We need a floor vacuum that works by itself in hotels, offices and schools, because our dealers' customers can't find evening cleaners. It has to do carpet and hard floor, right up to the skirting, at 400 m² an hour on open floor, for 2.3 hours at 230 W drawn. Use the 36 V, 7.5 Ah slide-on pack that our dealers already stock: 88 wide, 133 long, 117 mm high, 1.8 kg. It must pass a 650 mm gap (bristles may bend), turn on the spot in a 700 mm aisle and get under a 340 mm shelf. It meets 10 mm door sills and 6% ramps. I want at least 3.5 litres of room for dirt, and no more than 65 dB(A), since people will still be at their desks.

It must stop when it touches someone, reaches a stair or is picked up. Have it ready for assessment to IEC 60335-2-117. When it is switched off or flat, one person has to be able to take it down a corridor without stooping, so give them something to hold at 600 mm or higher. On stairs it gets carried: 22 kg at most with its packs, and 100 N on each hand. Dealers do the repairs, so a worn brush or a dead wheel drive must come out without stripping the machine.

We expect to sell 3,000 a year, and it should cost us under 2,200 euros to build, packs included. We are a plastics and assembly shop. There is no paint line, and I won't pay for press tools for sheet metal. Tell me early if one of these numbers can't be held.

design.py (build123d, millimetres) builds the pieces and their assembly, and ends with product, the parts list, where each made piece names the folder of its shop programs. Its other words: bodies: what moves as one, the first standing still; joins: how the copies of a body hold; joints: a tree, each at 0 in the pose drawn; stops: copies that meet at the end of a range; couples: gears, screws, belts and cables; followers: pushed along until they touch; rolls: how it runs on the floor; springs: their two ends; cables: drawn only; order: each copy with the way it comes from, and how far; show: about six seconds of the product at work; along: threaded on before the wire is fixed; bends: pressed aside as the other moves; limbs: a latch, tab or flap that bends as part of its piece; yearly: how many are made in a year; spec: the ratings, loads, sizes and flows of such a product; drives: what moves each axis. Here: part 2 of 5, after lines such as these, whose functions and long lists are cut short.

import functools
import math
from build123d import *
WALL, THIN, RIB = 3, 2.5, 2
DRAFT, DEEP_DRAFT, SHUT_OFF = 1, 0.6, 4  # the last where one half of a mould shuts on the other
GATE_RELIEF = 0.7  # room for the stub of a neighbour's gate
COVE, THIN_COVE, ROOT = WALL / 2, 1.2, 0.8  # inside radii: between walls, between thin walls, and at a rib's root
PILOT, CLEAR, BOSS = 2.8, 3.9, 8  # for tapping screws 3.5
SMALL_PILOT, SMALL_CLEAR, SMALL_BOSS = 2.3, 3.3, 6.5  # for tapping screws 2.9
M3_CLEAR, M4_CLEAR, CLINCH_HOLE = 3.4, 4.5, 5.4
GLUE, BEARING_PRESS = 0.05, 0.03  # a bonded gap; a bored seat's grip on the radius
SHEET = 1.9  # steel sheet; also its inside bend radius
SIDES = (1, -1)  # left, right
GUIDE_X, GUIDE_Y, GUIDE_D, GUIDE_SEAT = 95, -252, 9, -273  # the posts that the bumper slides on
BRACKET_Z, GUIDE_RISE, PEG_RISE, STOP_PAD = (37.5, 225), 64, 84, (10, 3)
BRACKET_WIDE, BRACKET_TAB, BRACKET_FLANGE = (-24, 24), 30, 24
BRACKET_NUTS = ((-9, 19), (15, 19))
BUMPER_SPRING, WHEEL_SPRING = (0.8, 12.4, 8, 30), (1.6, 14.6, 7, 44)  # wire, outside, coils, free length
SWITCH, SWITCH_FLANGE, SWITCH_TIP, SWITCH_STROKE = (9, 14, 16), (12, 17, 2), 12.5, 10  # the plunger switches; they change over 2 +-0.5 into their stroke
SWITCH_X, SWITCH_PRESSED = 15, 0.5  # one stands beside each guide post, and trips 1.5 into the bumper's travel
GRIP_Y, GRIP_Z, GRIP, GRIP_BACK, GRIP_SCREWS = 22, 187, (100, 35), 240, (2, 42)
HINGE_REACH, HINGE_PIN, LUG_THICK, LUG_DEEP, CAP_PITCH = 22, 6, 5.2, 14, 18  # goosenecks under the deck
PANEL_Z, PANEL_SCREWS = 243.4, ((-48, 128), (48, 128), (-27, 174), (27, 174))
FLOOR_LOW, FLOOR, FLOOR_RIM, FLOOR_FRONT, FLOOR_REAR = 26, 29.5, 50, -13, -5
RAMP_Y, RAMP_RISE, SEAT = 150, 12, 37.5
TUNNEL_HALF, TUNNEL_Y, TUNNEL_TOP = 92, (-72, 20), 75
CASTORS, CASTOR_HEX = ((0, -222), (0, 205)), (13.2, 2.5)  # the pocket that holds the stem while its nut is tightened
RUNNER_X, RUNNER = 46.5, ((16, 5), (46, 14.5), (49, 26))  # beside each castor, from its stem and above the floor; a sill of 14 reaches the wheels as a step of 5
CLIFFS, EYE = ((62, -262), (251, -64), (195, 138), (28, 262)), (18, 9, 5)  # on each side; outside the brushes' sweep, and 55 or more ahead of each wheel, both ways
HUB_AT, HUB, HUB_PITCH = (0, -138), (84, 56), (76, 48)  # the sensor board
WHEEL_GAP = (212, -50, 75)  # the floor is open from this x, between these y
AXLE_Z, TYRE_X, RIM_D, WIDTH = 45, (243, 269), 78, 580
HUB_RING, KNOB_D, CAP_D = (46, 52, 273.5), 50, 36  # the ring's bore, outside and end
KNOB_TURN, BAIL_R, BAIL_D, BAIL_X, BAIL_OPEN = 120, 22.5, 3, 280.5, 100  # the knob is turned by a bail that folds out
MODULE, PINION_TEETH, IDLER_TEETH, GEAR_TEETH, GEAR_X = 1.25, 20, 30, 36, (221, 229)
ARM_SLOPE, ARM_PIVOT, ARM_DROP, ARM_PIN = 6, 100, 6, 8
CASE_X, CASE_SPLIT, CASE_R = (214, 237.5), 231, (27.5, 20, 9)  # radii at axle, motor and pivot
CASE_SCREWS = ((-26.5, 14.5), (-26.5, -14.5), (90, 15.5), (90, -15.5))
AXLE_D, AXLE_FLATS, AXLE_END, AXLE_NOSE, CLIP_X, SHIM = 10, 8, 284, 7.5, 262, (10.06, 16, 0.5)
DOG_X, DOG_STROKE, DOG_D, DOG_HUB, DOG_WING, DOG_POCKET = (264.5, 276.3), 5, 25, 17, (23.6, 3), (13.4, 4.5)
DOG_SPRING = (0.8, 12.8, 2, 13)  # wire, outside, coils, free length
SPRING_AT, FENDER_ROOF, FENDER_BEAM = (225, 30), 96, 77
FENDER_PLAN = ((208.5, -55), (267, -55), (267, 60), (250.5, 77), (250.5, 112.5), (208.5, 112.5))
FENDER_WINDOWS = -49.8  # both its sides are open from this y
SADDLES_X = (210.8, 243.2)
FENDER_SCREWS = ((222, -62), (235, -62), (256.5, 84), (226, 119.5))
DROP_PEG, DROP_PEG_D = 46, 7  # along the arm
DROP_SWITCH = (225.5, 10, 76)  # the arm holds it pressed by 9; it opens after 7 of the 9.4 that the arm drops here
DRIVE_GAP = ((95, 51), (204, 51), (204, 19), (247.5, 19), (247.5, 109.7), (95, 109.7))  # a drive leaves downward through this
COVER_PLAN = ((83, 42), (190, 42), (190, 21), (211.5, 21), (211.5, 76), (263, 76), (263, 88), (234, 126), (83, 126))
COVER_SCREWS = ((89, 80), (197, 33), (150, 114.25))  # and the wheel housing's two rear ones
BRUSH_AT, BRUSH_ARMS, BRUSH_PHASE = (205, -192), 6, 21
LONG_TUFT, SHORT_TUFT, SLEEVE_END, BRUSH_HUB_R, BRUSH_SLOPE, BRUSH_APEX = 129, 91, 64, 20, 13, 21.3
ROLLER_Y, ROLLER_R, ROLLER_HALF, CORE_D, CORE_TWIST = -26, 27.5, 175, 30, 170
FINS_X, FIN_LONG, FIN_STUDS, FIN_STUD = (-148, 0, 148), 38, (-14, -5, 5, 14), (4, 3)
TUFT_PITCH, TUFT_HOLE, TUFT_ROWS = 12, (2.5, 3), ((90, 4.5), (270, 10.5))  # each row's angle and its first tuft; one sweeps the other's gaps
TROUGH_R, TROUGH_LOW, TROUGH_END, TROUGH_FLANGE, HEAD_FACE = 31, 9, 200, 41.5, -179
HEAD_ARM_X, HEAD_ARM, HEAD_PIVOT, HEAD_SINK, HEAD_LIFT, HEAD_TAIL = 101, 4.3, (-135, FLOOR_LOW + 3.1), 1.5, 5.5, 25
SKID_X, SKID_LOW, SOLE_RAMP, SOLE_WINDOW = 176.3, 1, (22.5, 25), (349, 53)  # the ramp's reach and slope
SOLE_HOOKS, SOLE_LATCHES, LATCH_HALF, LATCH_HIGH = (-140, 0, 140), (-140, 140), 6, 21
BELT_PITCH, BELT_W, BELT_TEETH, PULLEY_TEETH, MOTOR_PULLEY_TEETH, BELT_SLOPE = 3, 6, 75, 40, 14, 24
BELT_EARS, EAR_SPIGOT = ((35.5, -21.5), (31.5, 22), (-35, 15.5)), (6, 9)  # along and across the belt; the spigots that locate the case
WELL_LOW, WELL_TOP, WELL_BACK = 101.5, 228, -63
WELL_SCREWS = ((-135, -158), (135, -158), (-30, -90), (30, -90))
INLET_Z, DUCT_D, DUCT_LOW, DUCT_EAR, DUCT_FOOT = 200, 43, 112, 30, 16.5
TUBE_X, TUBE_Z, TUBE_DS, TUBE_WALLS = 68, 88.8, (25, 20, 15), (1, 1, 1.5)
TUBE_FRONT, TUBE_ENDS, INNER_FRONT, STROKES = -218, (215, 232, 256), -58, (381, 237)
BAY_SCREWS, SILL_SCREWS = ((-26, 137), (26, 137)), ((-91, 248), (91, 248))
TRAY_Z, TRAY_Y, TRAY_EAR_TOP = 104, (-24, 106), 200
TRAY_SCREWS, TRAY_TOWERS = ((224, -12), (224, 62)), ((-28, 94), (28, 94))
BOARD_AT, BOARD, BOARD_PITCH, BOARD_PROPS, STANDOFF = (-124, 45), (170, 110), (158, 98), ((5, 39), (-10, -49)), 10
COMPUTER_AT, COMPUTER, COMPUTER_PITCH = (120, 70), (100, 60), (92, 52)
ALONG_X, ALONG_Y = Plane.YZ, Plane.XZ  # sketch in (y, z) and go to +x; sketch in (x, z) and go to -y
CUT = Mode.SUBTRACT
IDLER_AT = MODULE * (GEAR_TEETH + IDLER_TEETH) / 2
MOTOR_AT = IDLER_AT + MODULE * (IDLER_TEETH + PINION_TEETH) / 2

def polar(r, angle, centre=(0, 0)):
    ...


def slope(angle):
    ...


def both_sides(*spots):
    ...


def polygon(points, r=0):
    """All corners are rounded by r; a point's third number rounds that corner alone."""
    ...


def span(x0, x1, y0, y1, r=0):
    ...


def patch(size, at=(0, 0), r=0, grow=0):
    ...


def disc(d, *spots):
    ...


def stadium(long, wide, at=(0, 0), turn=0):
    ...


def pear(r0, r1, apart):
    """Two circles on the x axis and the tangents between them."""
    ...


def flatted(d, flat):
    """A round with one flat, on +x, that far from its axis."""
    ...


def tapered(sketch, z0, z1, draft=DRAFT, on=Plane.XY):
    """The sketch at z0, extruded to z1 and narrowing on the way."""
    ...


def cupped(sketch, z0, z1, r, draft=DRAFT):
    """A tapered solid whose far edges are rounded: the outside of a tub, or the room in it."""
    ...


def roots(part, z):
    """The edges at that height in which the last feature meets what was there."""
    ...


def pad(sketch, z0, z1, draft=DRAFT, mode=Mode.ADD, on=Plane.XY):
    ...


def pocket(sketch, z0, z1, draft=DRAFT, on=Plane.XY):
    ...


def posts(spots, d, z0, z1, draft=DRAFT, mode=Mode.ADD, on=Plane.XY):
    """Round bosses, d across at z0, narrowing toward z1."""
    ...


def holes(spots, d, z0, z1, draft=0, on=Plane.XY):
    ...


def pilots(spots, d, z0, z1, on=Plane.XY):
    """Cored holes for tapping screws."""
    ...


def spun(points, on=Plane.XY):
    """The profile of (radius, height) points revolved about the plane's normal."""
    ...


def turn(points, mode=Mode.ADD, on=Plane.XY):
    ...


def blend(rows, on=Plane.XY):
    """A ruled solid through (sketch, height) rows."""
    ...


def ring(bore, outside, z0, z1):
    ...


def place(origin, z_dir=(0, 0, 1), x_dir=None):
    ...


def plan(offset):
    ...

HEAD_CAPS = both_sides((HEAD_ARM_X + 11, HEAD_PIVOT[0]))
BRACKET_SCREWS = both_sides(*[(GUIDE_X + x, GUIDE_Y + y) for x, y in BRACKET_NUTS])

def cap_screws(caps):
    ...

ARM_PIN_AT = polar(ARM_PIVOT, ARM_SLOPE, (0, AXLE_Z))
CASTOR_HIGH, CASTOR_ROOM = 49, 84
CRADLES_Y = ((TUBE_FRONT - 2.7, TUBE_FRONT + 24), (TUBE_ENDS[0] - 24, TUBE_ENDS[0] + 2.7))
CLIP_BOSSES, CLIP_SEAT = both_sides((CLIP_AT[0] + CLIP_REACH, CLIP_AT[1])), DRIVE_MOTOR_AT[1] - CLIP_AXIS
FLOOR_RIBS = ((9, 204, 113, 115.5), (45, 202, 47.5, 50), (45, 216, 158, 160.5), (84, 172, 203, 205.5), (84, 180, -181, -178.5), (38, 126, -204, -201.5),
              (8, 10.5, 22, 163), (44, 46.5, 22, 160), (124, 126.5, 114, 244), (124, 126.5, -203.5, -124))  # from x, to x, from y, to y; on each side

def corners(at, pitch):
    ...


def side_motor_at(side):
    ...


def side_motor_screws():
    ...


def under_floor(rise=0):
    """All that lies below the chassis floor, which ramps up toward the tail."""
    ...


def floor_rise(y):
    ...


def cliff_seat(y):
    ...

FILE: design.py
def towers():
    return (WELL_SCREWS, WELL_LOW - 3.5), (BAY_SCREWS + SILL_SCREWS, WELL_LOW), (TRAY_TOWERS, TRAY_Z)


def floor_gap():
    """The opening for the roller head with its arms, motor and latches, and for the wheels and their drives."""
    x, front, back = WHEEL_GAP
    gap = span(-x, x, *TUNNEL_Y) + span(-x, -HEAD_ARM_X, -118, -60) + [span(u - 18, u + 18, 0, TUNNEL_Y[1] + 19, 5) for u in SOLE_LATCHES]
    for s in SIDES:
        gap += span(s * x, s * 300, front, back) + span(s * (HEAD_ARM_X - 3.2), s * (HEAD_ARM_X + 3.4), HEAD_PIVOT[0] - 9,
                -60) + polygon([(s * u, v) for u, v in DRIVE_GAP[::s]])
    return gap


def head_saddles():
    return [tapered(patch((14.4, HINGE_PIN + 0.7), (x - math.copysign(2, x), y)), FLOOR_LOW, FLOOR_LOW + HINGE_PIN + 0.2, SHUT_OFF) for x, y in HEAD_CAPS]


def tunnel_ends():
    return tapered(span(-TUNNEL_HALF, TUNNEL_HALF, -100, 100), FLOOR_LOW, TUNNEL_TOP + 1, SHUT_OFF)


def tunnel():
    """It bridges the roller head; its section, from each foot up to the roof, outside and inside."""
    thick, (front, back) = FLOOR - FLOOR_LOW, TUNNEL_Y
    side = lambda y, way: [(y + way * 0.8, TUNNEL_TOP - thick, COVE), (y, FLOOR_LOW), (y - way * 2 * thick, FLOOR_LOW), (y - way * 2 * thick, FLOOR),
                           (y - way * thick, FLOOR, COVE), (y + way * (0.8 - thick), TUNNEL_TOP, COVE + thick)]
    return tapered(polygon(side(front, 1) + side(back, -1)[::-1]), -TUNNEL_HALF - 1, TUNNEL_HALF + 1, 0, ALONG_X) & tunnel_ends()


def rooted(solids, r):
    """Solids that stand on the chassis floor, with their roots rounded, on a skin of that floor."""
    thick = FLOOR - FLOOR_LOW
    with BuildPart(mode=Mode.PRIVATE) as part:
        pad(plan(FLOOR_FRONT - 1) + (plan(FLOOR_REAR - 1) & span(-300, 300, 80, 300)), FLOOR - 1, FLOOR_RIM, 0)
        add(under_floor(thick), mode=Mode.INTERSECT)
        add(solids)
        fillet(part.edges(Select.NEW).filter_by(lambda edge: on_floor(edge, FLOOR)), r)
    return part.part


def on_floor(edge, level):
    return all(abs((edge @ t).Z - level - floor_rise((edge @ t).Y)) < 0.01 for t in (0, 0.5, 1))


def make_chassis():
    base, thick = FLOOR - 1, FLOOR - FLOOR_LOW
    with BuildPart() as chassis:
        for out, half in ((FLOOR_FRONT, span(-300, 300, -300, 0)), (FLOOR_REAR, span(-300, 300, 0, 300))):  # the floor and its rim
            sections = [Pos(0, 0, z) * plan(out - WALL + (z - FLOOR_LOW) * slope(DRAFT)) for z in (FLOOR_LOW, SEAT, FLOOR_RIM)]
            room = loft(sections, mode=Mode.PRIVATE) - under_floor(thick)
            room = room.fillet(COVE, room.edges().filter_by(lambda edge: on_floor(edge, FLOOR) and abs(edge.center().Y - RAMP_Y) > 0.01))
            add((tapered(plan(out), FLOOR_LOW, FLOOR_RIM) - room) & tapered(half, FLOOR_LOW, FLOOR_RIM, 0))
        wells = [cupped(disc(CASTOR_ROOM + 2 * WALL + 1, at), base, CASTOR_HIGH + thick, COVE + WALL) for at in CASTORS]
        ribs = [tapered(span(s * x0, s * x1, y0, y1), base, FLOOR_RIM - 3) for s in SIDES for x0, x1, y0, y1 in FLOOR_RIBS]
        cradles = [patch((35, y1 - y0), (s * TUBE_X, (y0 + y1) / 2), 4) for s in SIDES for y0, y1 in CRADLES_Y]  # for the handle's tubes
        add(rooted(wells + [tapered(cradle, base, WELL_LOW - 1, 0.5) for cradle in cradles], COVE))
        add(rooted(ribs, ROOT))
        add(rooted([tapered(disc(14.5, at), base, top, 1.5) for spots, top in towers() for at in spots], ROOT))
        for at in CASTORS:  # a collar and ribs carry the stem's knocks to the well's wall
            posts([at], 28, CASTOR_HIGH + 1, CASTOR_HIGH + 12)
            for a in (30, 90, 150):
                pad(Pos(*at) * Rot(0, 0, a) * patch((CASTOR_ROOM + 3, THIN)), CASTOR_HIGH + 1, CASTOR_HIGH + 11)
        holes(CASTORS, 22.6, CASTOR_HIGH + 12, CASTOR_HIGH + thick, DRAFT)
        for s in SIDES:  # the cradles are cored out and notched
            for y0, y1 in CRADLES_Y:
                add(tapered(patch((35, y1 - y0), (s * TUBE_X, (y0 + y1) / 2), 2, -THIN), WELL_LOW - 1, FLOOR_LOW, 0.5) - under_floor(thick), mode=CUT)
            for d, y0, y1 in ((TUBE_DS[0] + 0.3, TUBE_FRONT + 5, TUBE_ENDS[0] - 5), (TUBE_DS[1] + 1, TUBE_ENDS[0] - 5, TUBE_ENDS[0] + 10)):
                notch = disc(d, (s * TUBE_X, TUBE_Z)) + polygon([(s * TUBE_X + k * (d / 2 + f), TUBE_Z + h) for k, f,
                        h in ((-1, 0, 0), (1, 0, 0), (1, 0.3, 15), (-1, 0.3, 15))])
                pocket(notch, -y0, -y1, 0, ALONG_Y)
        for x, y in HEAD_CAPS:
            pad(patch((13, 13), (x + math.copysign(0.8, x), y)), base, FLOOR + 5.2)
        posts(cap_screws(HEAD_CAPS), SMALL_BOSS, base, FLOOR + 6)
        posts(BRACKET_SCREWS, BOSS + 1.5, base, SEAT)
        posts(both_sides(*COVER_SCREWS), BOSS, base, FLOOR_RIM - 2)
        posts(CLIP_BOSSES, BOSS + 0.5, base, CLIP_SEAT)
        posts(corners(HUB_AT, HUB_PITCH), SMALL_BOSS, base, SEAT)
        for s in SIDES:  # the bumper's brackets slide out through these notches
            pocket(span(s * (GUIDE_X - 19), s * (GUIDE_X + 26), -290, -255), FLOOR_RIM + 1, SEAT - 1)
        for at in both_sides(*CLIFFS):
            seat = cliff_seat(at[1])
            pad(patch(EYE, at, 1, 1.8), seat - 3, seat + 3, DRAFT if seat > FLOOR else 0)
            pocket(patch(EYE, at, grow=0.1), seat, seat + 4, 0)
            pocket(stadium(12, 5, at), seat - 8, seat + 1)
        pocket(floor_gap(), FLOOR_LOW - 1, FLOOR_RIM + 1, 0)
        for s in SIDES:
            pocket(span(s * 250, s * 300, WHEEL_GAP[1] - 0.35, WHEEL_GAP[2] + 0.35) + span(s * 260, s * 300, FENDER_PLAN[0][1] - 0.7, 0), FLOOR_RIM + 1, FLOOR)
            holes([tuple((side_motor_at(s) * Pos(0, -7)).position)[:2]], 38.4, FLOOR_RIM + 1, FLOOR, DRAFT)  # the rim is eased round the side motor
        add(tunnel())
        add(under_floor(), mode=CUT)
        add([cupped(disc(CASTOR_ROOM + 1, at), FLOOR_LOW, CASTOR_HIGH, COVE) for at in CASTORS], mode=CUT)
        posts(CASTORS, 22, CASTOR_HIGH, CASTOR_HIGH - CASTOR_HEX[1])
        for x, y in CASTORS:
            pocket(polygon([polar(CASTOR_HEX[0] / math.sqrt(3), a, (x, y)) for a in range(30, 390, 60)]), CASTOR_HIGH, CASTOR_HIGH - WALL, 0)
            side = [(y + s * along, z + (z == FLOOR_LOW) * (floor_rise(y + s * along) + 1)) for s in SIDES for along, z in RUNNER[::-s]]
            for s in SIDES:
                add(tapered(polygon(side), s * RUNNER_X - WALL, s * RUNNER_X + WALL, 0, ALONG_X) & tapered(patch((thick, 120), (s * RUNNER_X, y)), SEAT, 0, DEEP_DRAFT))
                fillet(chassis.edges(Select.NEW).filter_by(lambda edge: on_floor(edge, FLOOR_LOW)), ROOT)
        holes(CASTORS, 8.3, CASTOR_HIGH, FLOOR_RIM + 10)
        pocket(stadium(90, 60, (0, ROLLER_Y)), TUNNEL_TOP + 1, TUNNEL_TOP - 5)
        for spots, top in towers():
            holes(spots, 9.6, FLOOR_LOW, top - 14, 1.5)
            pilots(spots, PILOT, top, top - 12)
        add(head_saddles(), mode=CUT)
        pilots(cap_screws(HEAD_CAPS), SMALL_PILOT, FLOOR_LOW, FLOOR_LOW + 8)
        holes(BRACKET_SCREWS, M4_CLEAR + 0.2, FLOOR_LOW, SEAT, 0.5)
        pilots(both_sides(*COVER_SCREWS), PILOT, FLOOR_LOW, FLOOR_RIM - 4)
        pilots(CLIP_BOSSES, PILOT, CLIP_SEAT, FLOOR)
        pilots(corners(HUB_AT, HUB_PITCH), SMALL_PILOT, SEAT, SEAT - 9.5)
        holes(both_sides(*FENDER_SCREWS), CLEAR, FLOOR_LOW, FLOOR)
        holes(both_sides(BRUSH_AT), 12.3, FLOOR_LOW, FLOOR)
        holes(side_motor_screws(), M3_CLEAR, FLOOR_LOW, FLOOR)
    return chassis.part


def channel(half, deep):
    """The section of sheet bent to a U: its back lies on y = 0, its legs reach to deep."""
    with BuildSketch() as section:
        for inset, mode in ((0, Mode.ADD), (SHEET, CUT)):
            add(span(inset - half, half - inset, inset, deep + 20, 2 * SHEET - inset), mode=mode)
        add(span(-half - 1, half + 1, -1, deep), mode=Mode.INTERSECT)
    return section.sketch


BRACKET_HALF, BRACKET_TAB_FROM, BRACKET_FLANGE_HALF, GUIDE_HOLE = (BRACKET_Z[1] - BRACKET_Z[0]) / 2, -17, 45, GUIDE_D + 0.4
SWITCH_HOLES = [patch(SWITCH, (SWITCH_X, s * GUIDE_RISE), grow=0.1) for s in SIDES]


def make_bumper_bracket():
    """Alike above and below its middle, so that one bracket serves both sides."""
    left, right = BRACKET_WIDE
    with BuildPart() as bracket:
        pad(channel(BRACKET_HALF, BRACKET_TAB), BRACKET_TAB_FROM, right, 0, on=Plane((0, 0, 0), x_dir=(0, 0, -1), z_dir=(1, 0, 0)))
        pad(channel(-left, BRACKET_FLANGE) & span(left - 1, 0, -1, 50), -BRACKET_FLANGE_HALF, BRACKET_FLANGE_HALF, 0)
        holes([(0, s * GUIDE_RISE) for s in SIDES], GUIDE_HOLE, 1, -3, on=ALONG_Y)
        holes(BRACKET_NUTS, CLINCH_HOLE, -100, 100)
        pocket(Sketch(SWITCH_HOLES), 1, -3, 0, ALONG_Y)
    return bracket.part


TRAY_EAR_BACK, TRAY_STEP, TRAY_NOTCH = 72, 214, (32, 6)
GROMMET_AT, GROMMET = (10, 50), (32, 40, 48, 2.2)  # bore, hole, flange and its thickness; the wheels' cables come up through it
BOARD_SCREWS = corners(BOARD_AT, BOARD_PITCH) + [(BOARD_AT[0] + x, BOARD_AT[1] + y) for x, y in BOARD_PROPS]
STANDOFFS, STANDOFF_D = BOARD_SCREWS + corners(COMPUTER_AT, COMPUTER_PITCH), 4.2
TRAY_HOLES = STANDOFFS + both_sides(*TRAY_SCREWS) + list(TRAY_TOWERS)


def tray_outline(half):
    """The tray's plan, with its ends so far out."""
    side = [(TRAY_NOTCH[0], TRAY_NOTCH[1]), (TRAY_NOTCH[0], TRAY_Y[0]), (half, TRAY_Y[0]), (half, TRAY_EAR_BACK), (TRAY_STEP + 14, TRAY_EAR_BACK), (TRAY_STEP, TRAY_Y[1])]
    return side + [(-x, y) for x, y in side[::-1]]


def make_tray():
    """It carries the boards, and its ends take the load of the side grips."""
    with BuildPart() as tray:
        pad(Pos(0, TRAY_Z) * channel(GRIP_BACK, TRAY_EAR_TOP - TRAY_Z), -TRAY_Y[0], -TRAY_Y[1], 0, on=ALONG_Y)
        pad(polygon(tray_outline(GRIP_BACK + 5)), TRAY_Z - 1, TRAY_EAR_TOP + 1, 0, Mode.INTERSECT)
        holes([GROMMET_AT], GROMMET[1], TRAY_Z, TRAY_Z + 3)
        holes(TRAY_HOLES, STANDOFF_D, TRAY_Z, TRAY_Z + 3)
        holes([(y, GRIP_Z) for y in GRIP_SCREWS], CLINCH_HOLE, -250, 250, on=ALONG_X)
    return tray.part


def board(size, centre, screws):
    with BuildPart() as bare:
        pad(patch(size, r=3), 0, 1.6, 0)
        holes([(x - centre[0], y - centre[1]) for x, y in screws], 3.2, 0, 1.6)
    return bare.part


def make_motor_board():
    return board(BOARD, BOARD_AT, BOARD_SCREWS)


def make_sensor_board():
    return board(HUB, HUB_AT, corners(HUB_AT, HUB_PITCH))


PANEL_AT, PANEL = (0, 150), (106, 58)


def make_panel_board():
    return board(PANEL, PANEL_AT, PANEL_SCREWS)


# ---------------------------------------------------------------- wheel drives; x of the arm runs from the axle to the pivot, z is the distance from the robot's middle
def arm_at(side):
    return place((0, 0, AXLE_Z), (side, 0, 0), (0, *polar(1, ARM_SLOPE)))


def case_body(inset, z0, z1, mode=Mode.ADD):
    """Inset, it is the gear room, which is rounded at its floor."""
    axle, motor, pivot = (r - inset for r in CASE_R)
    outlines = pear(axle, motor, MOTOR_AT), Pos(MOTOR_AT, 0) * pear(motor - 0.2, pivot, ARM_PIVOT - MOTOR_AT)
    add([cupped(outline, z0, z1, THIN_COVE) if inset else tapered(outline, z0, z1) for outline in outlines], mode=mode)


DRIVE_SCREWS = [polar(14, a, (MOTOR_AT, 0)) for a in (45, 135, 225, 315)]
INNER_BEARING, OUTER_BEARING, ANVIL_WAY = 212, 231, 21
AXLE_SEAT, ROLLER_SEAT, PULLEY_SEAT = (d / 2 - BEARING_PRESS for d in (26, 22, 19))  # radii for bearings 6000, 608 and 626


def make_gear_case():
    out, floor = CASE_X[0], CASE_X[0] + THIN
    with BuildPart() as case:
        case_body(0, CASE_SPLIT, out)
        case_body(THIN, CASE_SPLIT, floor, CUT)
        posts(CASE_SCREWS, BOSS - 0.5, CASE_SPLIT, out + 3)
        posts([(0, 0)], 31, out + 1, INNER_BEARING - THIN)
        posts([(0, 0)], 31, floor - 1, GEAR_X[0] - 1)
        posts([(IDLER_AT, 0)], 11, floor - 1, GEAR_X[0] - 0.3)
        posts([(ARM_PIVOT, 0)], 14.5, floor - 1, CASE_SPLIT)
        posts([(ARM_PIVOT, 0)], 12, out + 1, SADDLES_X[0] + 2.1)
        posts([(DROP_PEG, 0)], DROP_PEG_D, out + 1, out - 6.5)  # the hanging arm lands on this
        pilots([(DROP_PEG, 0)], PILOT, out - 6.5, out - 0.5)
        for s in SIDES:  # the spring stands between these, whichever edge is up
            for y in (SPRING_AT[1] - 8.6, SPRING_AT[1] + 8.6):
                pad(Rot(0, 0, -s * ARM_SLOPE) * patch((RIB, 4), (y, s * (CASE_R[0] + 0.5))), CASE_SPLIT, SPRING_AT[0] - 6)
        # the seat is open behind the sealed bearing: an anvil backs its inner ring, and then the axle, while they are pressed together
        turn([(0, INNER_BEARING - THIN), (ANVIL_WAY / 2, INNER_BEARING - THIN), (ANVIL_WAY / 2, INNER_BEARING), (AXLE_SEAT, INNER_BEARING), (AXLE_SEAT, GEAR_X[0] - 1.5),
              (13.5, GEAR_X[0] - 1), (0, GEAR_X[0] - 1)], CUT)
        holes([(IDLER_AT, 0)], 5.95, out + 1.5, GEAR_X[0])
        holes([(MOTOR_AT, 0)], 22.1, out, floor)
        holes(DRIVE_SCREWS, M3_CLEAR, out, floor)
        holes([(ARM_PIVOT, 0)], ARM_PIN - 0.03, 200, CASE_SPLIT)
        pilots(CASE_SCREWS, PILOT, CASE_SPLIT, out + 5)
    return case.part


def make_gear_cover():
    out, floor = CASE_X[1], CASE_X[1] - THIN
    with BuildPart() as cover:
        case_body(0, CASE_SPLIT, out)
        case_body(THIN, CASE_SPLIT, floor, CUT)
        posts(CASE_SCREWS, BOSS - 0.5, CASE_SPLIT, out)
        posts([(0, 0)], 31, out - 1, OUTER_BEARING + 10)
        posts([(0, 0)], 31, floor + 1, OUTER_BEARING)
        posts([(IDLER_AT, 0)], 11, floor + 1, GEAR_X[1] + 0.3)
        posts([(ARM_PIVOT, 0)], 14.5, floor + 1, CASE_SPLIT)
        posts([(ARM_PIVOT, 0)], 12, out - 1, SADDLES_X[1] - 2.1)
        turn([(0, OUTER_BEARING), (13.5, OUTER_BEARING), (AXLE_SEAT, OUTER_BEARING + 0.5), (AXLE_SEAT, OUTER_BEARING + 8), (10, OUTER_BEARING + 8),
              (10, 245), (0, 245)], CUT)
        holes([(IDLER_AT, 0)], 6.05, GEAR_X[1], out - 1.7)
        holes([(ARM_PIVOT, 0)], ARM_PIN + 0.45, CASE_SPLIT, 242, DEEP_DRAFT)
        holes(CASE_SCREWS, CLEAR, CASE_SPLIT, out)
    return cover.part


def teeth(count, backlash=0.15):
    """An involute spur gear's outline, 20 degrees, with a tooth on +x."""
    pitch = MODULE * count / 2
    base, root, tip = pitch * math.cos(math.radians(20)), pitch - 1.25 * MODULE, pitch + MODULE
    involute = lambda r: math.degrees(math.sqrt(max((r / base) ** 2 - 1, 0)) - math.acos(min(base / r, 1)))
    half = lambda r: 90 / count - math.degrees(backlash / 2 / pitch) + involute(pitch) - involute(r)
    start = max(base, root + 0.3)
    with BuildSketch() as outline:
        with BuildLine():
            for k in range(count):
                a, step = 360 * k / count, 360 / count
                for s in SIDES:
                    Line(polar(root, a + s * (half(start) + 0.4)), polar(start, a + s * half(start)))
                    ThreePointArc(*[polar(r, a + s * half(r)) for r in (start, pitch, tip)])
                Line(polar(tip, a - half(tip)), polar(tip, a + half(tip)))
                Line(polar(root, a + half(start) + 0.4), polar(root, a + step - half(start) - 0.4))
        make_face()
    return outline.sketch


GEAR_SEAT, GEAR_FLAT, IDLER_DISH = 12, 5.1, 2.5
PINION_BORE, GEAR_BORE, PULLEY_BORE = (8.06, 3.03), (GEAR_SEAT + 0.04, GEAR_FLAT + 0.03), (5.06, 2.03)  # diameter, and the flat from the axis


def make_pinion():
    with BuildPart() as pinion:
        pad(teeth(PINION_TEETH), GEAR_X[0] - 1, GEAR_X[1] + 1, 0)
        pocket(flatted(*PINION_BORE), 200, 240, 0)  # the gear motor's 8 mm shaft
    return pinion.part


def make_idler():
    with BuildPart() as idler:
        pad(teeth(IDLER_TEETH), *GEAR_X, 0)
        for face, way in zip(GEAR_X, SIDES):
            turn([(5.6, face), (14.4, face), (14.2, face + way * IDLER_DISH, THIN_COVE), (5.8, face + way * IDLER_DISH, THIN_COVE)], CUT)
        holes([(0, 0)], 6.2, *GEAR_X)
    return idler.part

def make_axle_gear():
    with BuildPart() as gear:
        pad(teeth(GEAR_TEETH), GEAR_X[0], GEAR_X[1] + 0.5, 0)
        posts([(0, 0)], 17, GEAR_X[0], GEAR_X[0] - 0.7, 8)
        pocket(flatted(*GEAR_BORE), 200, 240, 0)
    return gear.part


KNOB_WEB = (DOG_X[1] + DOG_STROKE, AXLE_END - 0.1)
AXLE_STEPS = ((AXLE_D, INNER_BEARING), (GEAR_SEAT, INNER_BEARING + 8), (14, GEAR_X[1] + 0.5), (AXLE_D, OUTER_BEARING), (AXLE_D - 0.06, OUTER_BEARING + 8.5),
              (AXLE_NOSE, KNOB_WEB[0] - 0.1))  # diameter, and where it starts
AXLE_GROOVE = (9.6, CLIP_X, 1.1)  # for a circlip DIN 471
AXLE_FLATS_FROM, AXLE_TAP = DOG_X[0] + DOG_POCKET[1] - 0.7, 9


def stepped(steps, end, lead=0.5):
    """A shaft's profile, with a lead-in at each end."""
    points = [p for (d, z0), (_, z1) in zip(steps, [*steps[1:], (0, end)]) for p in ((d / 2, z0), (d / 2, z1))]
    (r0, z0), (r1, z1) = points[0], points[-1]
    return [(r0 - lead, z0), (r0, z0 + lead), *points[1:-1], (r1, z1 - lead), (r1 - lead, z1)]


def make_axle():
    with BuildPart() as axle:
        turn([(0, INNER_BEARING), *stepped(AXLE_STEPS, AXLE_END), (0, AXLE_END)])
        add(ring(AXLE_GROOVE[0], 20, CLIP_X, CLIP_X + AXLE_GROOVE[2]), mode=CUT)
        pocket(span(GEAR_FLAT, 10, -10, 10), INNER_BEARING + 8, GEAR_X[1] + 0.5, 0)
        for s in SIDES:
            pocket(span(s * AXLE_FLATS / 2, s * 10, -10, 10), AXLE_FLATS_FROM, AXLE_END, 0)
        turn([(0, AXLE_END), (2, AXLE_END), (2, AXLE_END - AXLE_TAP), (1.65, AXLE_END - AXLE_TAP), (1.65, AXLE_END - 12), (0, AXLE_END - 13)], CUT)
    return axle.part


DOG_LUG, WEB_X = (6, 19, 4), (258, 261)  # a lug's width, reach and depth


def make_wheel():
    (x0, x1), (bore, outside, end), rim = TYRE_X, HUB_RING, RIM_D / 2
    with BuildPart() as wheel:
        turn([(5.1, OUTER_BEARING + 8.2), (7.3, OUTER_BEARING + 8.2), (8, WEB_X[0], COVE), (rim - WALL, WEB_X[0], COVE), (rim - WALL + 0.3, x0), (rim - 0.3, x0),
              (rim, WEB_X[0] + 1.5), (rim - 0.2, x1), (rim - WALL + 0.2, x1),
              (rim - WALL, WEB_X[1], COVE), (outside / 2 + 0.3, WEB_X[1], COVE), (outside / 2, end - 1), (outside / 2 - 1, end), (bore / 2, end),
              (bore / 2 - 0.3, WEB_X[1], COVE), (8, WEB_X[1]), (8, CLIP_X - 0.1), (5.1, CLIP_X - 0.1)])
        for a in range(0, 360, 60):  # spokes
            pad(Rot(0, 0, a) * span(7, rim - 1.5, -1, 1), WEB_X[0] + 0.5, x0 + 1)
        for a in range(0, 360, 90):  # the coupling's lugs lie between these
            for s in SIDES:
                pad(Rot(0, 0, a) * span(DOG_D / 2 + 1, bore / 2 + 1, s * (DOG_LUG[0] / 2 + 0.1), s * (DOG_LUG[0] / 2 + 3.1)), WEB_X[1] - 0.5, DOG_X[0] + DOG_LUG[2], 0.5)
            pad(Rot(0, 0, a + 45) * span(DOG_D / 2 + 3, bore / 2 + 1, -1.5, 1.5), WEB_X[1] - 0.5, DOG_X[0] + DOG_LUG[2], 0.5)
    return wheel.part


def make_tyre():
    (x0, x1), rim, mid = TYRE_X, RIM_D / 2, WEB_X[0] + 1.5
    with BuildPart() as tyre:
        turn([(rim - 0.3, x0), (AXLE_Z - 1.8, x0), (AXLE_Z - 0.3, x0 + 1.5), (AXLE_Z, mid), (AXLE_Z - 0.2, x1 - 1.5), (AXLE_Z - 1.7, x1), (rim - 0.2, x1), (rim, mid)])
        for z0, z1, phase in ((x0, mid - 2, 0), (x1, mid + 2, 10)):
            add([tapered(Rot(0, 0, a + phase) * span(AXLE_Z - 1.6, AXLE_Z + 2, -1.8, 1.8), z0, z1) for a in range(0, 360, 20)], mode=CUT)
    return tyre.part


def coupling_outline():
    return disc(DOG_D) + [Rot(0, 0, a) * patch((2 * DOG_LUG[1], DOG_LUG[0]), r=1) for a in (0, 90)]


def coupling_bore():
    return disc(AXLE_D + 0.04) & patch((AXLE_FLATS + 0.1, 20))


def coupling_hub():
    return disc(DOG_HUB) + patch(DOG_WING, r=0.8)


def make_coupling():
    """Slides on the axle's flats. The knob's cams hold its lugs in the wheel; turned, they let its spring push it out, and the wheel runs free for towing."""
    with BuildPart() as dog:
        pad(coupling_hub(), *DOG_X, 0)
        pad(coupling_outline(), DOG_X[0], DOG_X[0] + DOG_LUG[2], 0)
        holes([(0, 0)], DOG_POCKET[0], DOG_X[0], DOG_X[0] + DOG_POCKET[1])
        pocket(coupling_bore(), *DOG_X, 0)
    return dog.part


SHIM_X = CLIP_X + 1.05
DOG_SPRING_X = (SHIM_X + SHIM[2], DOG_X[0] + DOG_POCKET[1])


def make_coupling_spring():
    wire, outside = DOG_SPRING[:2]
    return ring(outside - 2 * wire, outside, 0, DOG_SPRING_X[1] - DOG_SPRING_X[0])


KNOB_X, KNOB_REBATE, SCOOP_AT = (HUB_RING[2] + 0.5, WIDTH / 2 - THIN), 19, 25
CAM_R, CAM_NOTCH, CAM_RAMP = (8.7, 11.5), 0.4, (19, 108)  # the ramps rise between these angles
KNOB_LIP, CAP_BARB, CAP_SKEW = 13.5, 0.45, -40  # the cap snaps in behind this lip, at this angle to the bail's axis
BAIL_LEG, BAIL_BEND, BAIL_SET = 13.5, 3.5, 2  # its bow is bent so many degrees further than it sits, and pinches the knob with 20 N


def knob_cams():
    """Two face cams for the coupling's wings: a notch that keeps the wheel coupled, a ramp, and a stop at each end."""
    half, crest, (start, end) = DOG_WING[1] / 2 + 0.1, DOG_X[1] - CAM_NOTCH, CAM_RAMP
    wing = lambda a, s: [polar(s * half, a + 90, polar(r, a)) for r in (6, 14)[::s]]
    sweep = polygon([*wing(0, 1), *[polar(16, -k * KNOB_TURN / 3) for k in (1, 2)], *wing(-KNOB_TURN, -1), *[polar(6, -k * KNOB_TURN / 3) for k in (2, 1)]][::-1])
    sector = polygon([polar(r, a) for r, a in ((5, -start), (20, -start), (20, -start - 60), (20, -start - 120), (5, -start - 120), (5, -start - 60))])
    ramp = Solid.extrude_linear_with_rotation((Pos(0, 0, crest) * sector).face(), (0, 0, crest), (0, 0, KNOB_WEB[0] - crest), start - end)
    notch = blend([(span(5, 15, -half - 0.6, half + 0.6), crest), (span(5, 15, -half, half), DOG_X[1])])
    room = tapered(sweep, KNOB_X[0], KNOB_WEB[0] + 1, 0.5)
    with BuildPart() as cams:
        turn([(CAM_R[0] + 0.07, KNOB_X[0]), (CAM_R[1] - 0.07, KNOB_X[0]), (CAM_R[1], KNOB_WEB[0]), (CAM_R[0], KNOB_WEB[0])])
        for a in (0, 180):
            for cut in (tapered(disc(40), KNOB_X[0], crest, 0), notch, ramp):
                add(Rot(0, 0, a) * (cut & room), mode=CUT)
    return cams.part


def scoop():
    """A finger goes under the bail here."""
    return Pos(0, SCOOP_AT) * spun([(0, BAIL_X - 1), (5.7, BAIL_X - 1), (12, WIDTH / 2), (0, WIDTH / 2)])


def make_knob():
    """Its x is the bail's axis."""
    (x0, x1), (under, over), r, floor, top = KNOB_X, KNOB_WEB, KNOB_D / 2, BAIL_X - BAIL_D / 2, CAP_D / 2 + 0.4
    inside = [(r - RIB, x0), (r - RIB - 0.1, floor - RIB + 0.8), (r - 4.7, under), (0, under)]
    with BuildPart() as knob:
        turn([(r, x0), (r - 0.1, floor - 0.5), (top, x1), (top - RIB, x1), (top - RIB - 0.1, over), (0, over), *inside[::-1]])
        backing = spun([(KNOB_REBATE - RIB, floor - RIB), (r - RIB + 0.5, floor - RIB), (r - 4, under + 0.5), (KNOB_REBATE - RIB - 0.1, under + 0.5)])
        add(backing & tapered(span(-30, 30, -4, 30), under + 1, x0))
        add(tapered(disc(SCOOP_AT + 0.6, (0, SCOOP_AT)), over - 1, x1) & spun([(0, over - 1), (top - 1, over - 1), (top - 1, x1), (0, x1)]))
        add(knob_cams())
        for s in SIDES:  # the bail's sprung legs press on the ends of these slots, and the cap keeps them in
            pad(span(s * (BAIL_LEG - 1.2), s * KNOB_REBATE, -3.5, 3.5), under, floor - RIB)
            pocket(span(s * (BAIL_LEG + 0.04), s * KNOB_REBATE, -BAIL_D / 2 - 0.08, BAIL_D / 2 + 0.08), floor, BAIL_X + 1, 0)
            pocket(span(s * (BAIL_LEG - 0.5), s * KNOB_REBATE, -BAIL_D / 2 - 0.2, BAIL_D / 2 + 0.2), x1, BAIL_X + 1)
            pocket(Rot(0, 0, CAP_SKEW) * span(s * (CAM_R[1] + 0.2), s * KNOB_LIP, -3.3, 3.3), under, over, 0)
        add(spun([(KNOB_REBATE, floor), (r + 1, floor), (r + 1, x1), (top, x1)]) & tapered(span(-30, 30, -BAIL_D / 2 - 0.3, 30), x1, floor), mode=CUT)
        add(scoop(), mode=CUT)
        holes([(0, 0)], AXLE_NOSE + 0.4, under, over)
    return knob.part


BAIL_ARC = math.degrees(math.asin(BAIL_BEND / (BAIL_R - BAIL_BEND)))  # its half circle starts at this angle
BAIL_KNEE = polar(BAIL_R - BAIL_BEND, BAIL_ARC)


def make_bail():
    with BuildPart() as bail:
        with BuildLine() as wire:
            for s in SIDES:
                leg = Line((s * BAIL_LEG, 0), (s * BAIL_KNEE[0], 0))
                RadiusArc(leg @ 1, polar(BAIL_R, 90 - s * (90 - BAIL_ARC)), -s * BAIL_BEND)
            CenterArc((0, 0), BAIL_R, BAIL_ARC, 180 - 2 * BAIL_ARC)
        with BuildSketch(ALONG_X.offset(BAIL_LEG)):
            Circle(BAIL_D / 2)
        sweep(path=wire.wire())
    return bail.part


def make_hub_cap():
    face, back, lip, finger = WIDTH / 2, KNOB_X[1], KNOB_WEB[0], KNOB_LIP - 0.1
    with BuildPart() as cap:
        turn([(0, face), (CAP_D / 2 - 0.8, face), (CAP_D / 2, back + 1), (CAP_D / 2, back), (9, back), (9, back + 0.3), (0, back + 0.3)])
        # two posts centre it and keep the bail in, and two fingers hold it
        for s in SIDES:
            pad(Rot(0, 0, -CAP_SKEW) * span(s * (BAIL_LEG - 0.1), s * (BAIL_LEG + 2.6), -1.4, 1.4), back, BAIL_X + BAIL_D / 2 + 0.1)
        barb = [(finger, lip - 0.15), (KNOB_LIP + CAP_BARB, lip - 0.15), (KNOB_LIP + CAP_BARB, lip - 0.5), (finger - 0.2, lip - 2), (finger - 1, lip - 2)]
        for a in (0, 180):
            add(Rot(0, 0, a) * (tapered(polygon([(finger, back), *barb, (finger - 1.15, back)]), -3, 3, 0, ALONG_Y) & tapered(span(0, 20, -3, 3), back, lip - 2)))
        add(Rot(0, 0, -CAP_SKEW) * scoop(), mode=CUT)
    return cap.part


def drop_well(grow=0):
    """The drop switch snaps into its floor."""
    return patch((SWITCH_FLANGE[1] + 2, SWITCH_FLANGE[0] + 0.5), DROP_SWITCH[:2], grow=grow)


def fender_sides():
    """The core shuts off the wheel housing's two open sides on these leaning faces."""
    return blend([(span(FENDER_PLAN[0][0] + 0.5 - (FENDER_BEAM - z) * slope(SHUT_OFF), FENDER_PLAN[1][0] - 0.7 + (FENDER_ROOF - z) * slope(SHUT_OFF), -60, 120), z) for z in (FLOOR, FENDER_ROOF)])


def tyre_window():
    return tapered(span(255, 280, FENDER_WINDOWS, 54), FLOOR, FENDER_ROOF, SHUT_OFF)


def motor_window():
    front, back, high = FENDER_WINDOWS, FENDER_PLAN[-1][1] - THIN, FENDER_BEAM - FLOOR
    return tapered(polygon([(front, FLOOR), (back, FLOOR), (back - high * slope(DEEP_DRAFT), FENDER_BEAM), (front + high * slope(SHUT_OFF), FENDER_BEAM)]), 200, 214, 0, ALONG_X)


def under_roof(outline, low):
    """It hangs from the wheel housing's roof with its root rounded, on a skin of that roof."""
    with BuildPart(mode=Mode.PRIVATE) as part:
        pad(offset(outline, 2 * ROOT, mode=Mode.PRIVATE), FENDER_ROOF, FENDER_ROOF + 1, 0)
        pad(outline, FENDER_ROOF + 1, low, DEEP_DRAFT)
        fillet(roots(part, FENDER_ROOF), ROOT)
    return part.part


def make_left_wheel_housing():
    x, y = SPRING_AT
    plan_ = polygon(FENDER_PLAN)
    with BuildPart() as housing:
        pad(plan_, FLOOR, FENDER_ROOF + THIN, DEEP_DRAFT)
        add(tapered(span(200, 212, FENDER_PLAN[-1][1] - 5, FENDER_PLAN[-1][1]), FLOOR, FENDER_BEAM, DEEP_DRAFT) & fender_sides())  # the rear wall's toe
        inside = offset(plan_, -THIN, kind=Kind.INTERSECTION, mode=Mode.PRIVATE)
        room = tapered(inside.face().fillet_2d(THIN, inside.vertices()), FLOOR, FENDER_ROOF, DEEP_DRAFT)
        room -= tapered(span(SADDLES_X[1] - 3.6, SADDLES_X[1] - 1, -60, 120), FENDER_ROOF + 1, FENDER_BEAM, DEEP_DRAFT)  # a beam between arm and tyre
        add(room.fillet(THIN_COVE, room.edges().group_by(Axis.Z)[-1]), mode=CUT)
        add([tyre_window(), motor_window()], mode=CUT)
        for at, web in zip(FENDER_SCREWS, ((0, 5.5), (0, 5.5), (-4.8, 0), (0, -5.5))):
            posts([at], BOSS, FLOOR, FLOOR + 13)
            toward, reach = Pos(*at) * Rot(0, 0, math.degrees(math.atan2(web[1], web[0]))), math.hypot(*web)
            pad(toward * patch((6, 4.4), (reach, 0)), FLOOR, FLOOR + 13)
            add(blend([(toward * span(-3, reach + 3, -1.7, 1.7), FLOOR + 12), (toward * span(reach + 2.1, reach + 3.6, -1, 1), FENDER_ROOF)]))  # gusset
        pilots(FENDER_SCREWS, PILOT, FLOOR, FLOOR + 11)
        for saddle in SADDLES_X:  # these close the pivot's saddles
            pad(patch((3.2, 13), (saddle + 0.6 * (saddle < x), ARM_PIN_AT[0])), FENDER_ROOF + 1, ARM_PIN_AT[1] + ARM_PIN / 2 + 0.1, DEEP_DRAFT)
        add(under_roof(span(217, 234, -1.5, 2.5), AXLE_Z + CASE_R[0]))  # the arm carries the robot on this
        add(under_roof(drop_well(THIN), DROP_SWITCH[2]))
        pocket(drop_well(), FENDER_ROOF + THIN, DROP_SWITCH[2] + SHEET, DEEP_DRAFT)
        pocket(patch(SWITCH[1::-1], DROP_SWITCH[:2], grow=0.1), DROP_SWITCH[2], DROP_SWITCH[2] + WALL, 0)
        for a in (0, 90):
            pad(Pos(x, y) * Rot(0, 0, a) * patch((10.8, RIB)), FENDER_ROOF + 1, FENDER_ROOF - 12)
        for end in (TRAY_Z, TRAY_Z - 12):
            posts(TRAY_SCREWS, BOSS, FENDER_ROOF + 1, end)
            fillet(housing.edges(Select.NEW), ROOT)
        pilots(TRAY_SCREWS, PILOT, TRAY_Z, TRAY_Z - 9.5)
    return housing.part


def make_right_wheel_housing():
    with BuildPart() as housing:
        add(make_left_wheel_housing().mirror(Plane.YZ))
    return housing.part


def dropped(along):
    """Where that point of the hanging arm lies, as y and z."""
    return polar(along - ARM_PIVOT, ARM_SLOPE + ARM_DROP, ARM_PIN_AT)


def make_left_drive_cover():
    """It carries the arm's pivot: with its screws out, the drive leaves downward."""
    low, (y, z) = FLOOR_LOW - WALL, ARM_PIN_AT
    (x0, y0), y1 = DRIVE_GAP[0], DRIVE_GAP[-1][1]
    peg_y, peg_z = dropped(DROP_PEG)
    with BuildPart() as cover:
        pad(polygon(COVER_PLAN, 3), low, FLOOR_LOW, 0)
        pad(span(x0 + 0.2, 200, y0 + 0.2, y1 - 0.2) - span(x0 + 2.4, 201, y0 + 2.4, y1 - 2.4), FLOOR_LOW, FLOOR_LOW + WALL, 0)
        for x in SADDLES_X:
            pad(span(x - 2.1, x + 2.1, y - 8.5, y1 - 0.3), FLOOR_LOW, z + ARM_PIN / 2, DEEP_DRAFT)
        pocket(stadium(30, ARM_PIN + 0.2, (y, z + 15 - ARM_PIN / 2 - 0.1), 90), 207, 247, 0, ALONG_X)
        pad(patch((THIN, 10), (SADDLES_X[0] - 6.4, y)), FLOOR_LOW, z + 2, DEEP_DRAFT)  # keeps the pin in
        pad(patch((4, 10), (209.4, peg_y)), FLOOR_LOW, peg_z - DROP_PEG_D / 2)
        holes(COVER_SCREWS + FENDER_SCREWS[2:], CLEAR, low, FLOOR_LOW)
    return cover.part


def make_right_drive_cover():
    with BuildPart() as cover:
        add(make_left_drive_cover().mirror(Plane.YZ))
    return cover.part


def make_wheel_spring():
    wire, outside = WHEEL_SPRING[:2]
    return ring(outside - 2 * wire, outside, 0, FENDER_ROOF - AXLE_Z - CASE_R[0])


def make_bumper_spring():
    wire, outside = BUMPER_SPRING[:2]
    return ring(outside - 2 * wire, outside, 0, GUIDE_Y - GUIDE_SEAT)


# ---------------------------------------------------------------- side brushes
def droop(r):
    """A brush arm's height at that radius."""
    return BRUSH_APEX - r * slope(BRUSH_SLOPE)


def rod(a, b, d0, d1, angle):
    """From (r, z) a to b, at that angle round the brush."""
    start, way = Vector(a[0], 0, a[1]), Vector(b[0] - a[0], 0, b[1] - a[1])
    on = Plane(start, z_dir=way)
    return Rot(0, 0, angle) * (Solid.make_cylinder(d0 / 2, way.length, on) if d0 == d1 else Solid.make_cone(d0 / 2, d1 / 2, way.length, on))


TUFT_KNEE, TUFT_D, TUFT_TIP, TUFT_RING = SLEEVE_END + 5, 2.4, 4.6, (10.5, 14.5)
BRUSH_TOP, BRUSH_SHAFT_END = FLOOR - 7, FLOOR - 15.5  # the screw's head below it clears a sill of 10


def make_bristle_star():
    with BuildPart() as star:
        turn([(r, droop(r) + s * 1.4) for r, s in zip((*TUFT_RING, *TUFT_RING[::-1]), (1, 1, -1, -1))])
        knee = (TUFT_KNEE, droop(TUFT_KNEE))
        for k in range(2 * BRUSH_ARMS):
            a, reach = k * 180 / BRUSH_ARMS, (LONG_TUFT, SHORT_TUFT)[k % 2]
            add(rod((12.5, droop(12.5)), knee, TUFT_D, TUFT_D, a))
            add(rod((knee[0] - 1.5, knee[1] + 0.25), (reach, TUFT_TIP / 2), TUFT_D - 0.4, TUFT_TIP - k % 2, a))
    return star.part


def make_side_brush():
    r, low = BRUSH_HUB_R, BRUSH_SHAFT_END - RIB
    with BuildPart() as brush:
        turn([(0, BRUSH_TOP), (7, BRUSH_TOP), (r - 0.2, droop(r) + 3.2), (r, droop(r)), (r - 0.2, droop(r) - 3.2), (7, droop(7) - 3.2), (6.8, low), (0, low)])
        add([rod((r - 3, droop(r - 3)), (SLEEVE_END, droop(SLEEVE_END)), 5.6, 5, k * 360 / BRUSH_ARMS) for k in range(BRUSH_ARMS)])
        add(make_bristle_star(), mode=CUT)
        pocket(flatted(6, 2.5), BRUSH_SHAFT_END, BRUSH_TOP, 0)  # the gear motor's 6 mm shaft
        holes([(0, 0)], M3_CLEAR, low, BRUSH_SHAFT_END)
    return brush.part


FELT = (11.6, 20, 3)  # bore, outside, thick


def make_felt_ring():
    return ring(*FELT[:2], 0, FELT[2])


# ---------------------------------------------------------------- roller; its z runs to the robot's right
ROLLER_AT = place((0, ROLLER_Y, ROLLER_R), (-1, 0, 0), (0, *polar(1, 180 - BELT_SLOPE)))
CORE_HALF, CORE_BORE, PLUG_LONG, ROLLER_PIN = ROLLER_HALF - 4, 24, 12, (8, 16)


def twist(z):
    return CORE_TWIST * abs(z) / CORE_HALF


def spiral(section, z0, z1):
    """The section wound along the roller's right half."""
    return Solid.extrude_linear_with_rotation((Pos(0, 0, z0) * Rot(0, 0, twist(z0)) * section).face(), (0, 0, z0), (0, 0, z1 - z0), twist(z1) - twist(z0))


TUFTS = [(s * z, twist(z) + a) for a, start in TUFT_ROWS for z in [start + k * TUFT_PITCH for k in range(CORE_HALF // TUFT_PITCH)] for s in SIDES]  # z and angle
FINS = [(z, max(twist(z), 10) + a) for z in FINS_X for a in (0, 180)]
CORE_HOLES = [(*at, TUFT_HOLE[0]) for at in TUFTS] + [(z + u, a, FIN_STUD[0]) for z, a in FINS for u in FIN_STUDS]  # and diameter


def radial(z, angle):
    return Plane((0, 0, z), x_dir=(*polar(1, angle + 90), 0), z_dir=(*polar(1, angle), 0))


def make_roller_core(drilled=True):
    r = CORE_D / 2
    ridge = polygon([polar(r - 0.8, -27), polar(r + 1.7, -5), polar(r + 1.7, 5), polar(r - 0.8, 27), (r - 0.9, 0)])
    with BuildPart() as core:
        posts([(0, 0)], CORE_D, -CORE_HALF, CORE_HALF, 0)
        for s in SIDES:
            holes([(0, 0)], CORE_BORE, s * CORE_HALF, s * 1.2, 0.52)
            holes([(0, 0)], CORE_BORE + 2 * ROOT, s * CORE_HALF, s * (CORE_HALF - 1), 45)  # it leads the flange's plug in and clears its root
        if drilled:  # for the tufts and the fins' studs
            add([tapered(disc(d), r / 2, r + 1, 0, radial(z, a)) for z, a, d in CORE_HOLES], mode=CUT)
        for a in (0, 180):
            half = Rot(0, 0, a) * spiral(ridge, FIN_LONG / 2 + 2, FINS_X[-1] - FIN_LONG / 2 - 2)
            add([half, half.mirror(Plane.XY)])
    return core.part


def make_tuft():
    """A bundle of bristles, folded over a staple that is driven into its hole. It stands along z on the core."""
    r, (d, deep) = CORE_D / 2, TUFT_HOLE
    with BuildPart() as tuft:
        turn([(0, r - deep), (d / 2 + 0.02, r - deep), (d / 2 + 0.02, r), (3.8, ROLLER_R - 0.3), (0, ROLLER_R - 0.3)])
    return tuft.part


def make_roller_fin():
    """It stands along z on the core, whose axis is y; four studs, bonded in the core's holes, take its load."""
    r = CORE_D / 2 + GLUE
    with BuildPart() as fin:
        pad(patch((9, FIN_LONG), r=1), r - 1, r + 1.5, 0)
        pad(patch((2.4, FIN_LONG - 1)), r + 1, ROLLER_R - 0.5, 2)
        holes([(0, 0)], 2 * r, -30, 30, on=ALONG_Y)
        posts([(0, y) for y in FIN_STUDS], FIN_STUD[0] - 2 * GLUE, r + 0.5, r - FIN_STUD[1] + 0.2)
        pocket(polygon([(8, ROLLER_R), (9, ROLLER_R - 6), (12, ROLLER_R - 6), (13, ROLLER_R)]), -3, 3, 0, ALONG_X)
    return fin.part


def roller_end(socket, nose, deep, draft):
    r = CORE_BORE / 2 - 0.03
    with BuildPart() as end:
        turn([(0, nose), (6.1 + 2 * (nose < 5), nose), (6.3 + 2 * (nose < 5), THIN, ROOT), (21.95, THIN), (22, 0), (r, 0, ROOT),
              (r - PLUG_LONG * slope(DEEP_DRAFT), -PLUG_LONG), (r - RIB + 0.2, -PLUG_LONG), (r - RIB, 0, ROOT),
              (8.2, 0, ROOT), (8, nose - deep - THIN), (0, nose - deep - THIN)])
        pocket(socket, nose, nose - deep, draft)
        if draft:
            pocket(offset(socket, 0.6, mode=Mode.PRIVATE), nose, nose - 1.3, 25)  # lead-in
    return end.part


def make_drive_flange():
    r = CORE_D / 2
    with BuildPart() as flange:
        add(roller_end(disc(12.35) & patch((8.35, 20)), ROLLER_HALF - CORE_HALF, 10, DEEP_DRAFT))
        turn([(r - 1.6, 0), (r + 3, 0), (r + 2, GATE_RELIEF, ROOT), (r - 1.3, GATE_RELIEF, ROOT)], CUT)  # over the core's gate
    return flange.part


def make_idle_flange():
    """It is moulded over its pin."""
    return roller_end(disc(ROLLER_PIN[0]), ROLLER_HALF - CORE_HALF + 2, ROLLER_PIN[1] / 2, 0)


def trough(r, low, corner=0):
    """The roller housing's section about the roller's axis."""
    with BuildSketch() as section:
        add((disc(2 * r) & span(-r, r, 0, r)) + polygon([(-r, 0), (-r + low * slope(DRAFT), low), (r - low * slope(DRAFT), low), (r, 0)]))
        if corner:
            fillet(section.vertices().group_by(Axis.Y)[0], corner)
    return section.sketch


BLOCK_X = (ROLLER_HALF + 0.5, ROLLER_HALF + 11.5)


def make_bearing_block():
    """Built about the roller's axis, with z to the robot's left."""
    (x0, x1), low = BLOCK_X, TROUGH_LOW - ROLLER_R
    with BuildPart() as block:
        pad(trough(TROUGH_R - 0.2, low), x1, x0, 0.5)
        add(cupped(trough(TROUGH_R - 2.4, low + 2.2, COVE), x0, x1 - THIN, THIN_COVE), mode=CUT)
        posts([(0, 0)], 27, x1 - 1, x0)
        fillet(roots(block, x1 - THIN), THIN_COVE)
        turn([(0, x0), (11.5, x0), (ROLLER_SEAT, x0 + 0.5), (ROLLER_SEAT, x0 + 8.5), (9, x0 + 8.5), (9, x0 + 9.8), (0, x0 + 9.8)], CUT)
    return block.part


def head_ears():
    return [tuple((ROLLER_AT * Pos(*at)).position)[1:] for at in BELT_EARS]


def end_wall_inside(z):
    return HEAD_FACE + WALL + (ROLLER_R - z) * slope(DEEP_DRAFT)


SPIGOT_TOP = 74


def make_roller_housing():
    axis, low, pivot_y = Pos(ROLLER_Y, ROLLER_R), TROUGH_LOW - ROLLER_R, HEAD_PIVOT[0]
    y0, y1 = ROLLER_Y - TROUGH_FLANGE, ROLLER_Y + TROUGH_FLANGE
    with BuildPart() as housing:
        pad(axis * trough(TROUGH_R + THIN, low), HEAD_FACE, TROUGH_END + 1, 0, on=ALONG_X)
        pad(span(y0, y1, TROUGH_LOW, TROUGH_LOW + THIN), HEAD_FACE, TROUGH_END + 1, 0, on=ALONG_X)
        fillet(roots(housing, TROUGH_LOW + THIN).filter_by(Axis.X), THIN_COVE)
        pad(span(HEAD_FACE - 5, TROUGH_END, y0 - 5, y1 + 5), TROUGH_LOW, SPIGOT_TOP, DEEP_DRAFT, Mode.INTERSECT)
        end_wall = polygon([(y0 - 5.5, TROUGH_LOW), (y0 - 4.5, 27), (-52, 65), (-30, 66), (-12, 61), (y1 + 1.5, 33), (y1 + 2, TROUGH_LOW)])
        add(tapered(end_wall, HEAD_FACE, HEAD_FACE + 4, 0, ALONG_X) & tapered(span(HEAD_FACE - 5, end_wall_inside(TROUGH_LOW), -100, 50), TROUGH_LOW,
                SPIGOT_TOP, DEEP_DRAFT))
        fillet(housing.edges(Select.NEW).filter_by(lambda edge: edge.center().X > HEAD_FACE + 1 and edge.center().Z > TROUGH_LOW + THIN - 0.1), ROOT)
        posts([(0, ROLLER_Y)], DUCT_D + 0.4, ROLLER_R + 20, SPIGOT_TOP, 0.5)
        fillet(housing.edges(Select.NEW), THIN_COVE)
        turn([(DUCT_D / 2 - 1.4, SPIGOT_TOP), (DUCT_D / 2 + 1, SPIGOT_TOP), (DUCT_D / 2 + 1, SPIGOT_TOP - 5)], CUT, Plane((0, ROLLER_Y, 0)))  # lead-in
        for x in SOLE_LATCHES:  # the sole's latches close over these ribs
            for s in SIDES:
                pad(span(x + s * (LATCH_HALF - 0.3), x + s * (LATCH_HALF - 2.8), y1 - 10, y1 + 1.2), TROUGH_LOW, LATCH_HIGH)
        posts(head_ears(), EAR_SPIGOT[0], HEAD_FACE, HEAD_FACE - EAR_SPIGOT[1], DEEP_DRAFT, on=ALONG_X)
        tail = FLOOR_LOW - HEAD_TAIL * slope(HEAD_SINK)
        arm = polygon([(ROLLER_Y - 25, TROUGH_LOW), (y0, TROUGH_LOW), (pivot_y, 16), (pivot_y - HEAD_TAIL, 17), (pivot_y - HEAD_TAIL, tail),
                       (pivot_y - 7, tail), (pivot_y - 5, 34), (ROLLER_Y - 25, 46)])
        for s in SIDES:  # the head swings on these; when the robot is lifted, their tails stop under its floor
            add(tapered(arm, s * HEAD_ARM_X - 3, s * HEAD_ARM_X + 3, 0, ALONG_X) & tapered(patch((HEAD_ARM, 400), (s * HEAD_ARM_X, 0)), TROUGH_LOW,
                    SPIGOT_TOP, DEEP_DRAFT))
            posts([HEAD_PIVOT], HINGE_PIN, s * HEAD_ARM_X, s * (HEAD_ARM_X + 15), 0, on=ALONG_X)
            posts([HEAD_PIVOT], HINGE_PIN + 2, s * HEAD_ARM_X, s * (HEAD_ARM_X + 3.1), 0, on=ALONG_X)
        room = tapered(axis * trough(TROUGH_R, low - 1), HEAD_FACE, TROUGH_END, 0, ALONG_X) & tapered(span(HEAD_FACE + 2.4, TROUGH_END - THIN, y0, y1),
                TROUGH_LOW - 1, SPIGOT_TOP, 0.5)
        add(room.fillet(THIN_COVE, [edge for edge in room.edges() - room.edges().filter_by(Axis.X) if edge.center().Z > TROUGH_LOW]), mode=CUT)
        holes([(0, ROLLER_Y)], DUCT_D - 5, SPIGOT_TOP, ROLLER_R + 15, 0.5)
        holes([(ROLLER_Y, ROLLER_R)], 20.1, HEAD_FACE, HEAD_FACE + 5, on=ALONG_X)
        pilots(head_ears(), SMALL_PILOT, HEAD_FACE - EAR_SPIGOT[1], HEAD_FACE + 1, on=ALONG_X)
    return housing.part


SOLE_Y, SOLE_LOW = (ROLLER_Y - TROUGH_FLANGE, ROLLER_Y + TROUGH_FLANGE), TROUGH_LOW - THIN
RAMP_TIP = (SOLE_Y[0] - SOLE_RAMP[0], SOLE_LOW + SOLE_RAMP[0] * slope(SOLE_RAMP[1]))
LIP_PEG, LIP_PEG_AT = 3, 6  # its diameter, and its distance from the window


def latch_window(x):
    """Between a latch's two posts, up to its tab."""
    return tapered(span(x - LATCH_HALF - 1.2, x + LATCH_HALF + 1.2, SOLE_Y[1] - 1.9, SOLE_Y[1] + 14), SOLE_LOW - 1, LATCH_HIGH + 0.1, SHUT_OFF)


def hook_window(x):
    """Under a hook, up to its sloping underside."""
    y, hook = SOLE_Y[0], TROUGH_LOW + THIN + 0.1
    side = polygon([(y - 0.3, 0), (y + 4, 0), (y + 4, hook + 1), (y, hook), (y - 0.3, hook)])
    return tapered(side, x - 10, x + 10, 0, ALONG_X) & tapered(span(x - 7.5, x + 7.5, y - 5, y + 3.4), SOLE_LOW - 1, hook + 2, SHUT_OFF)
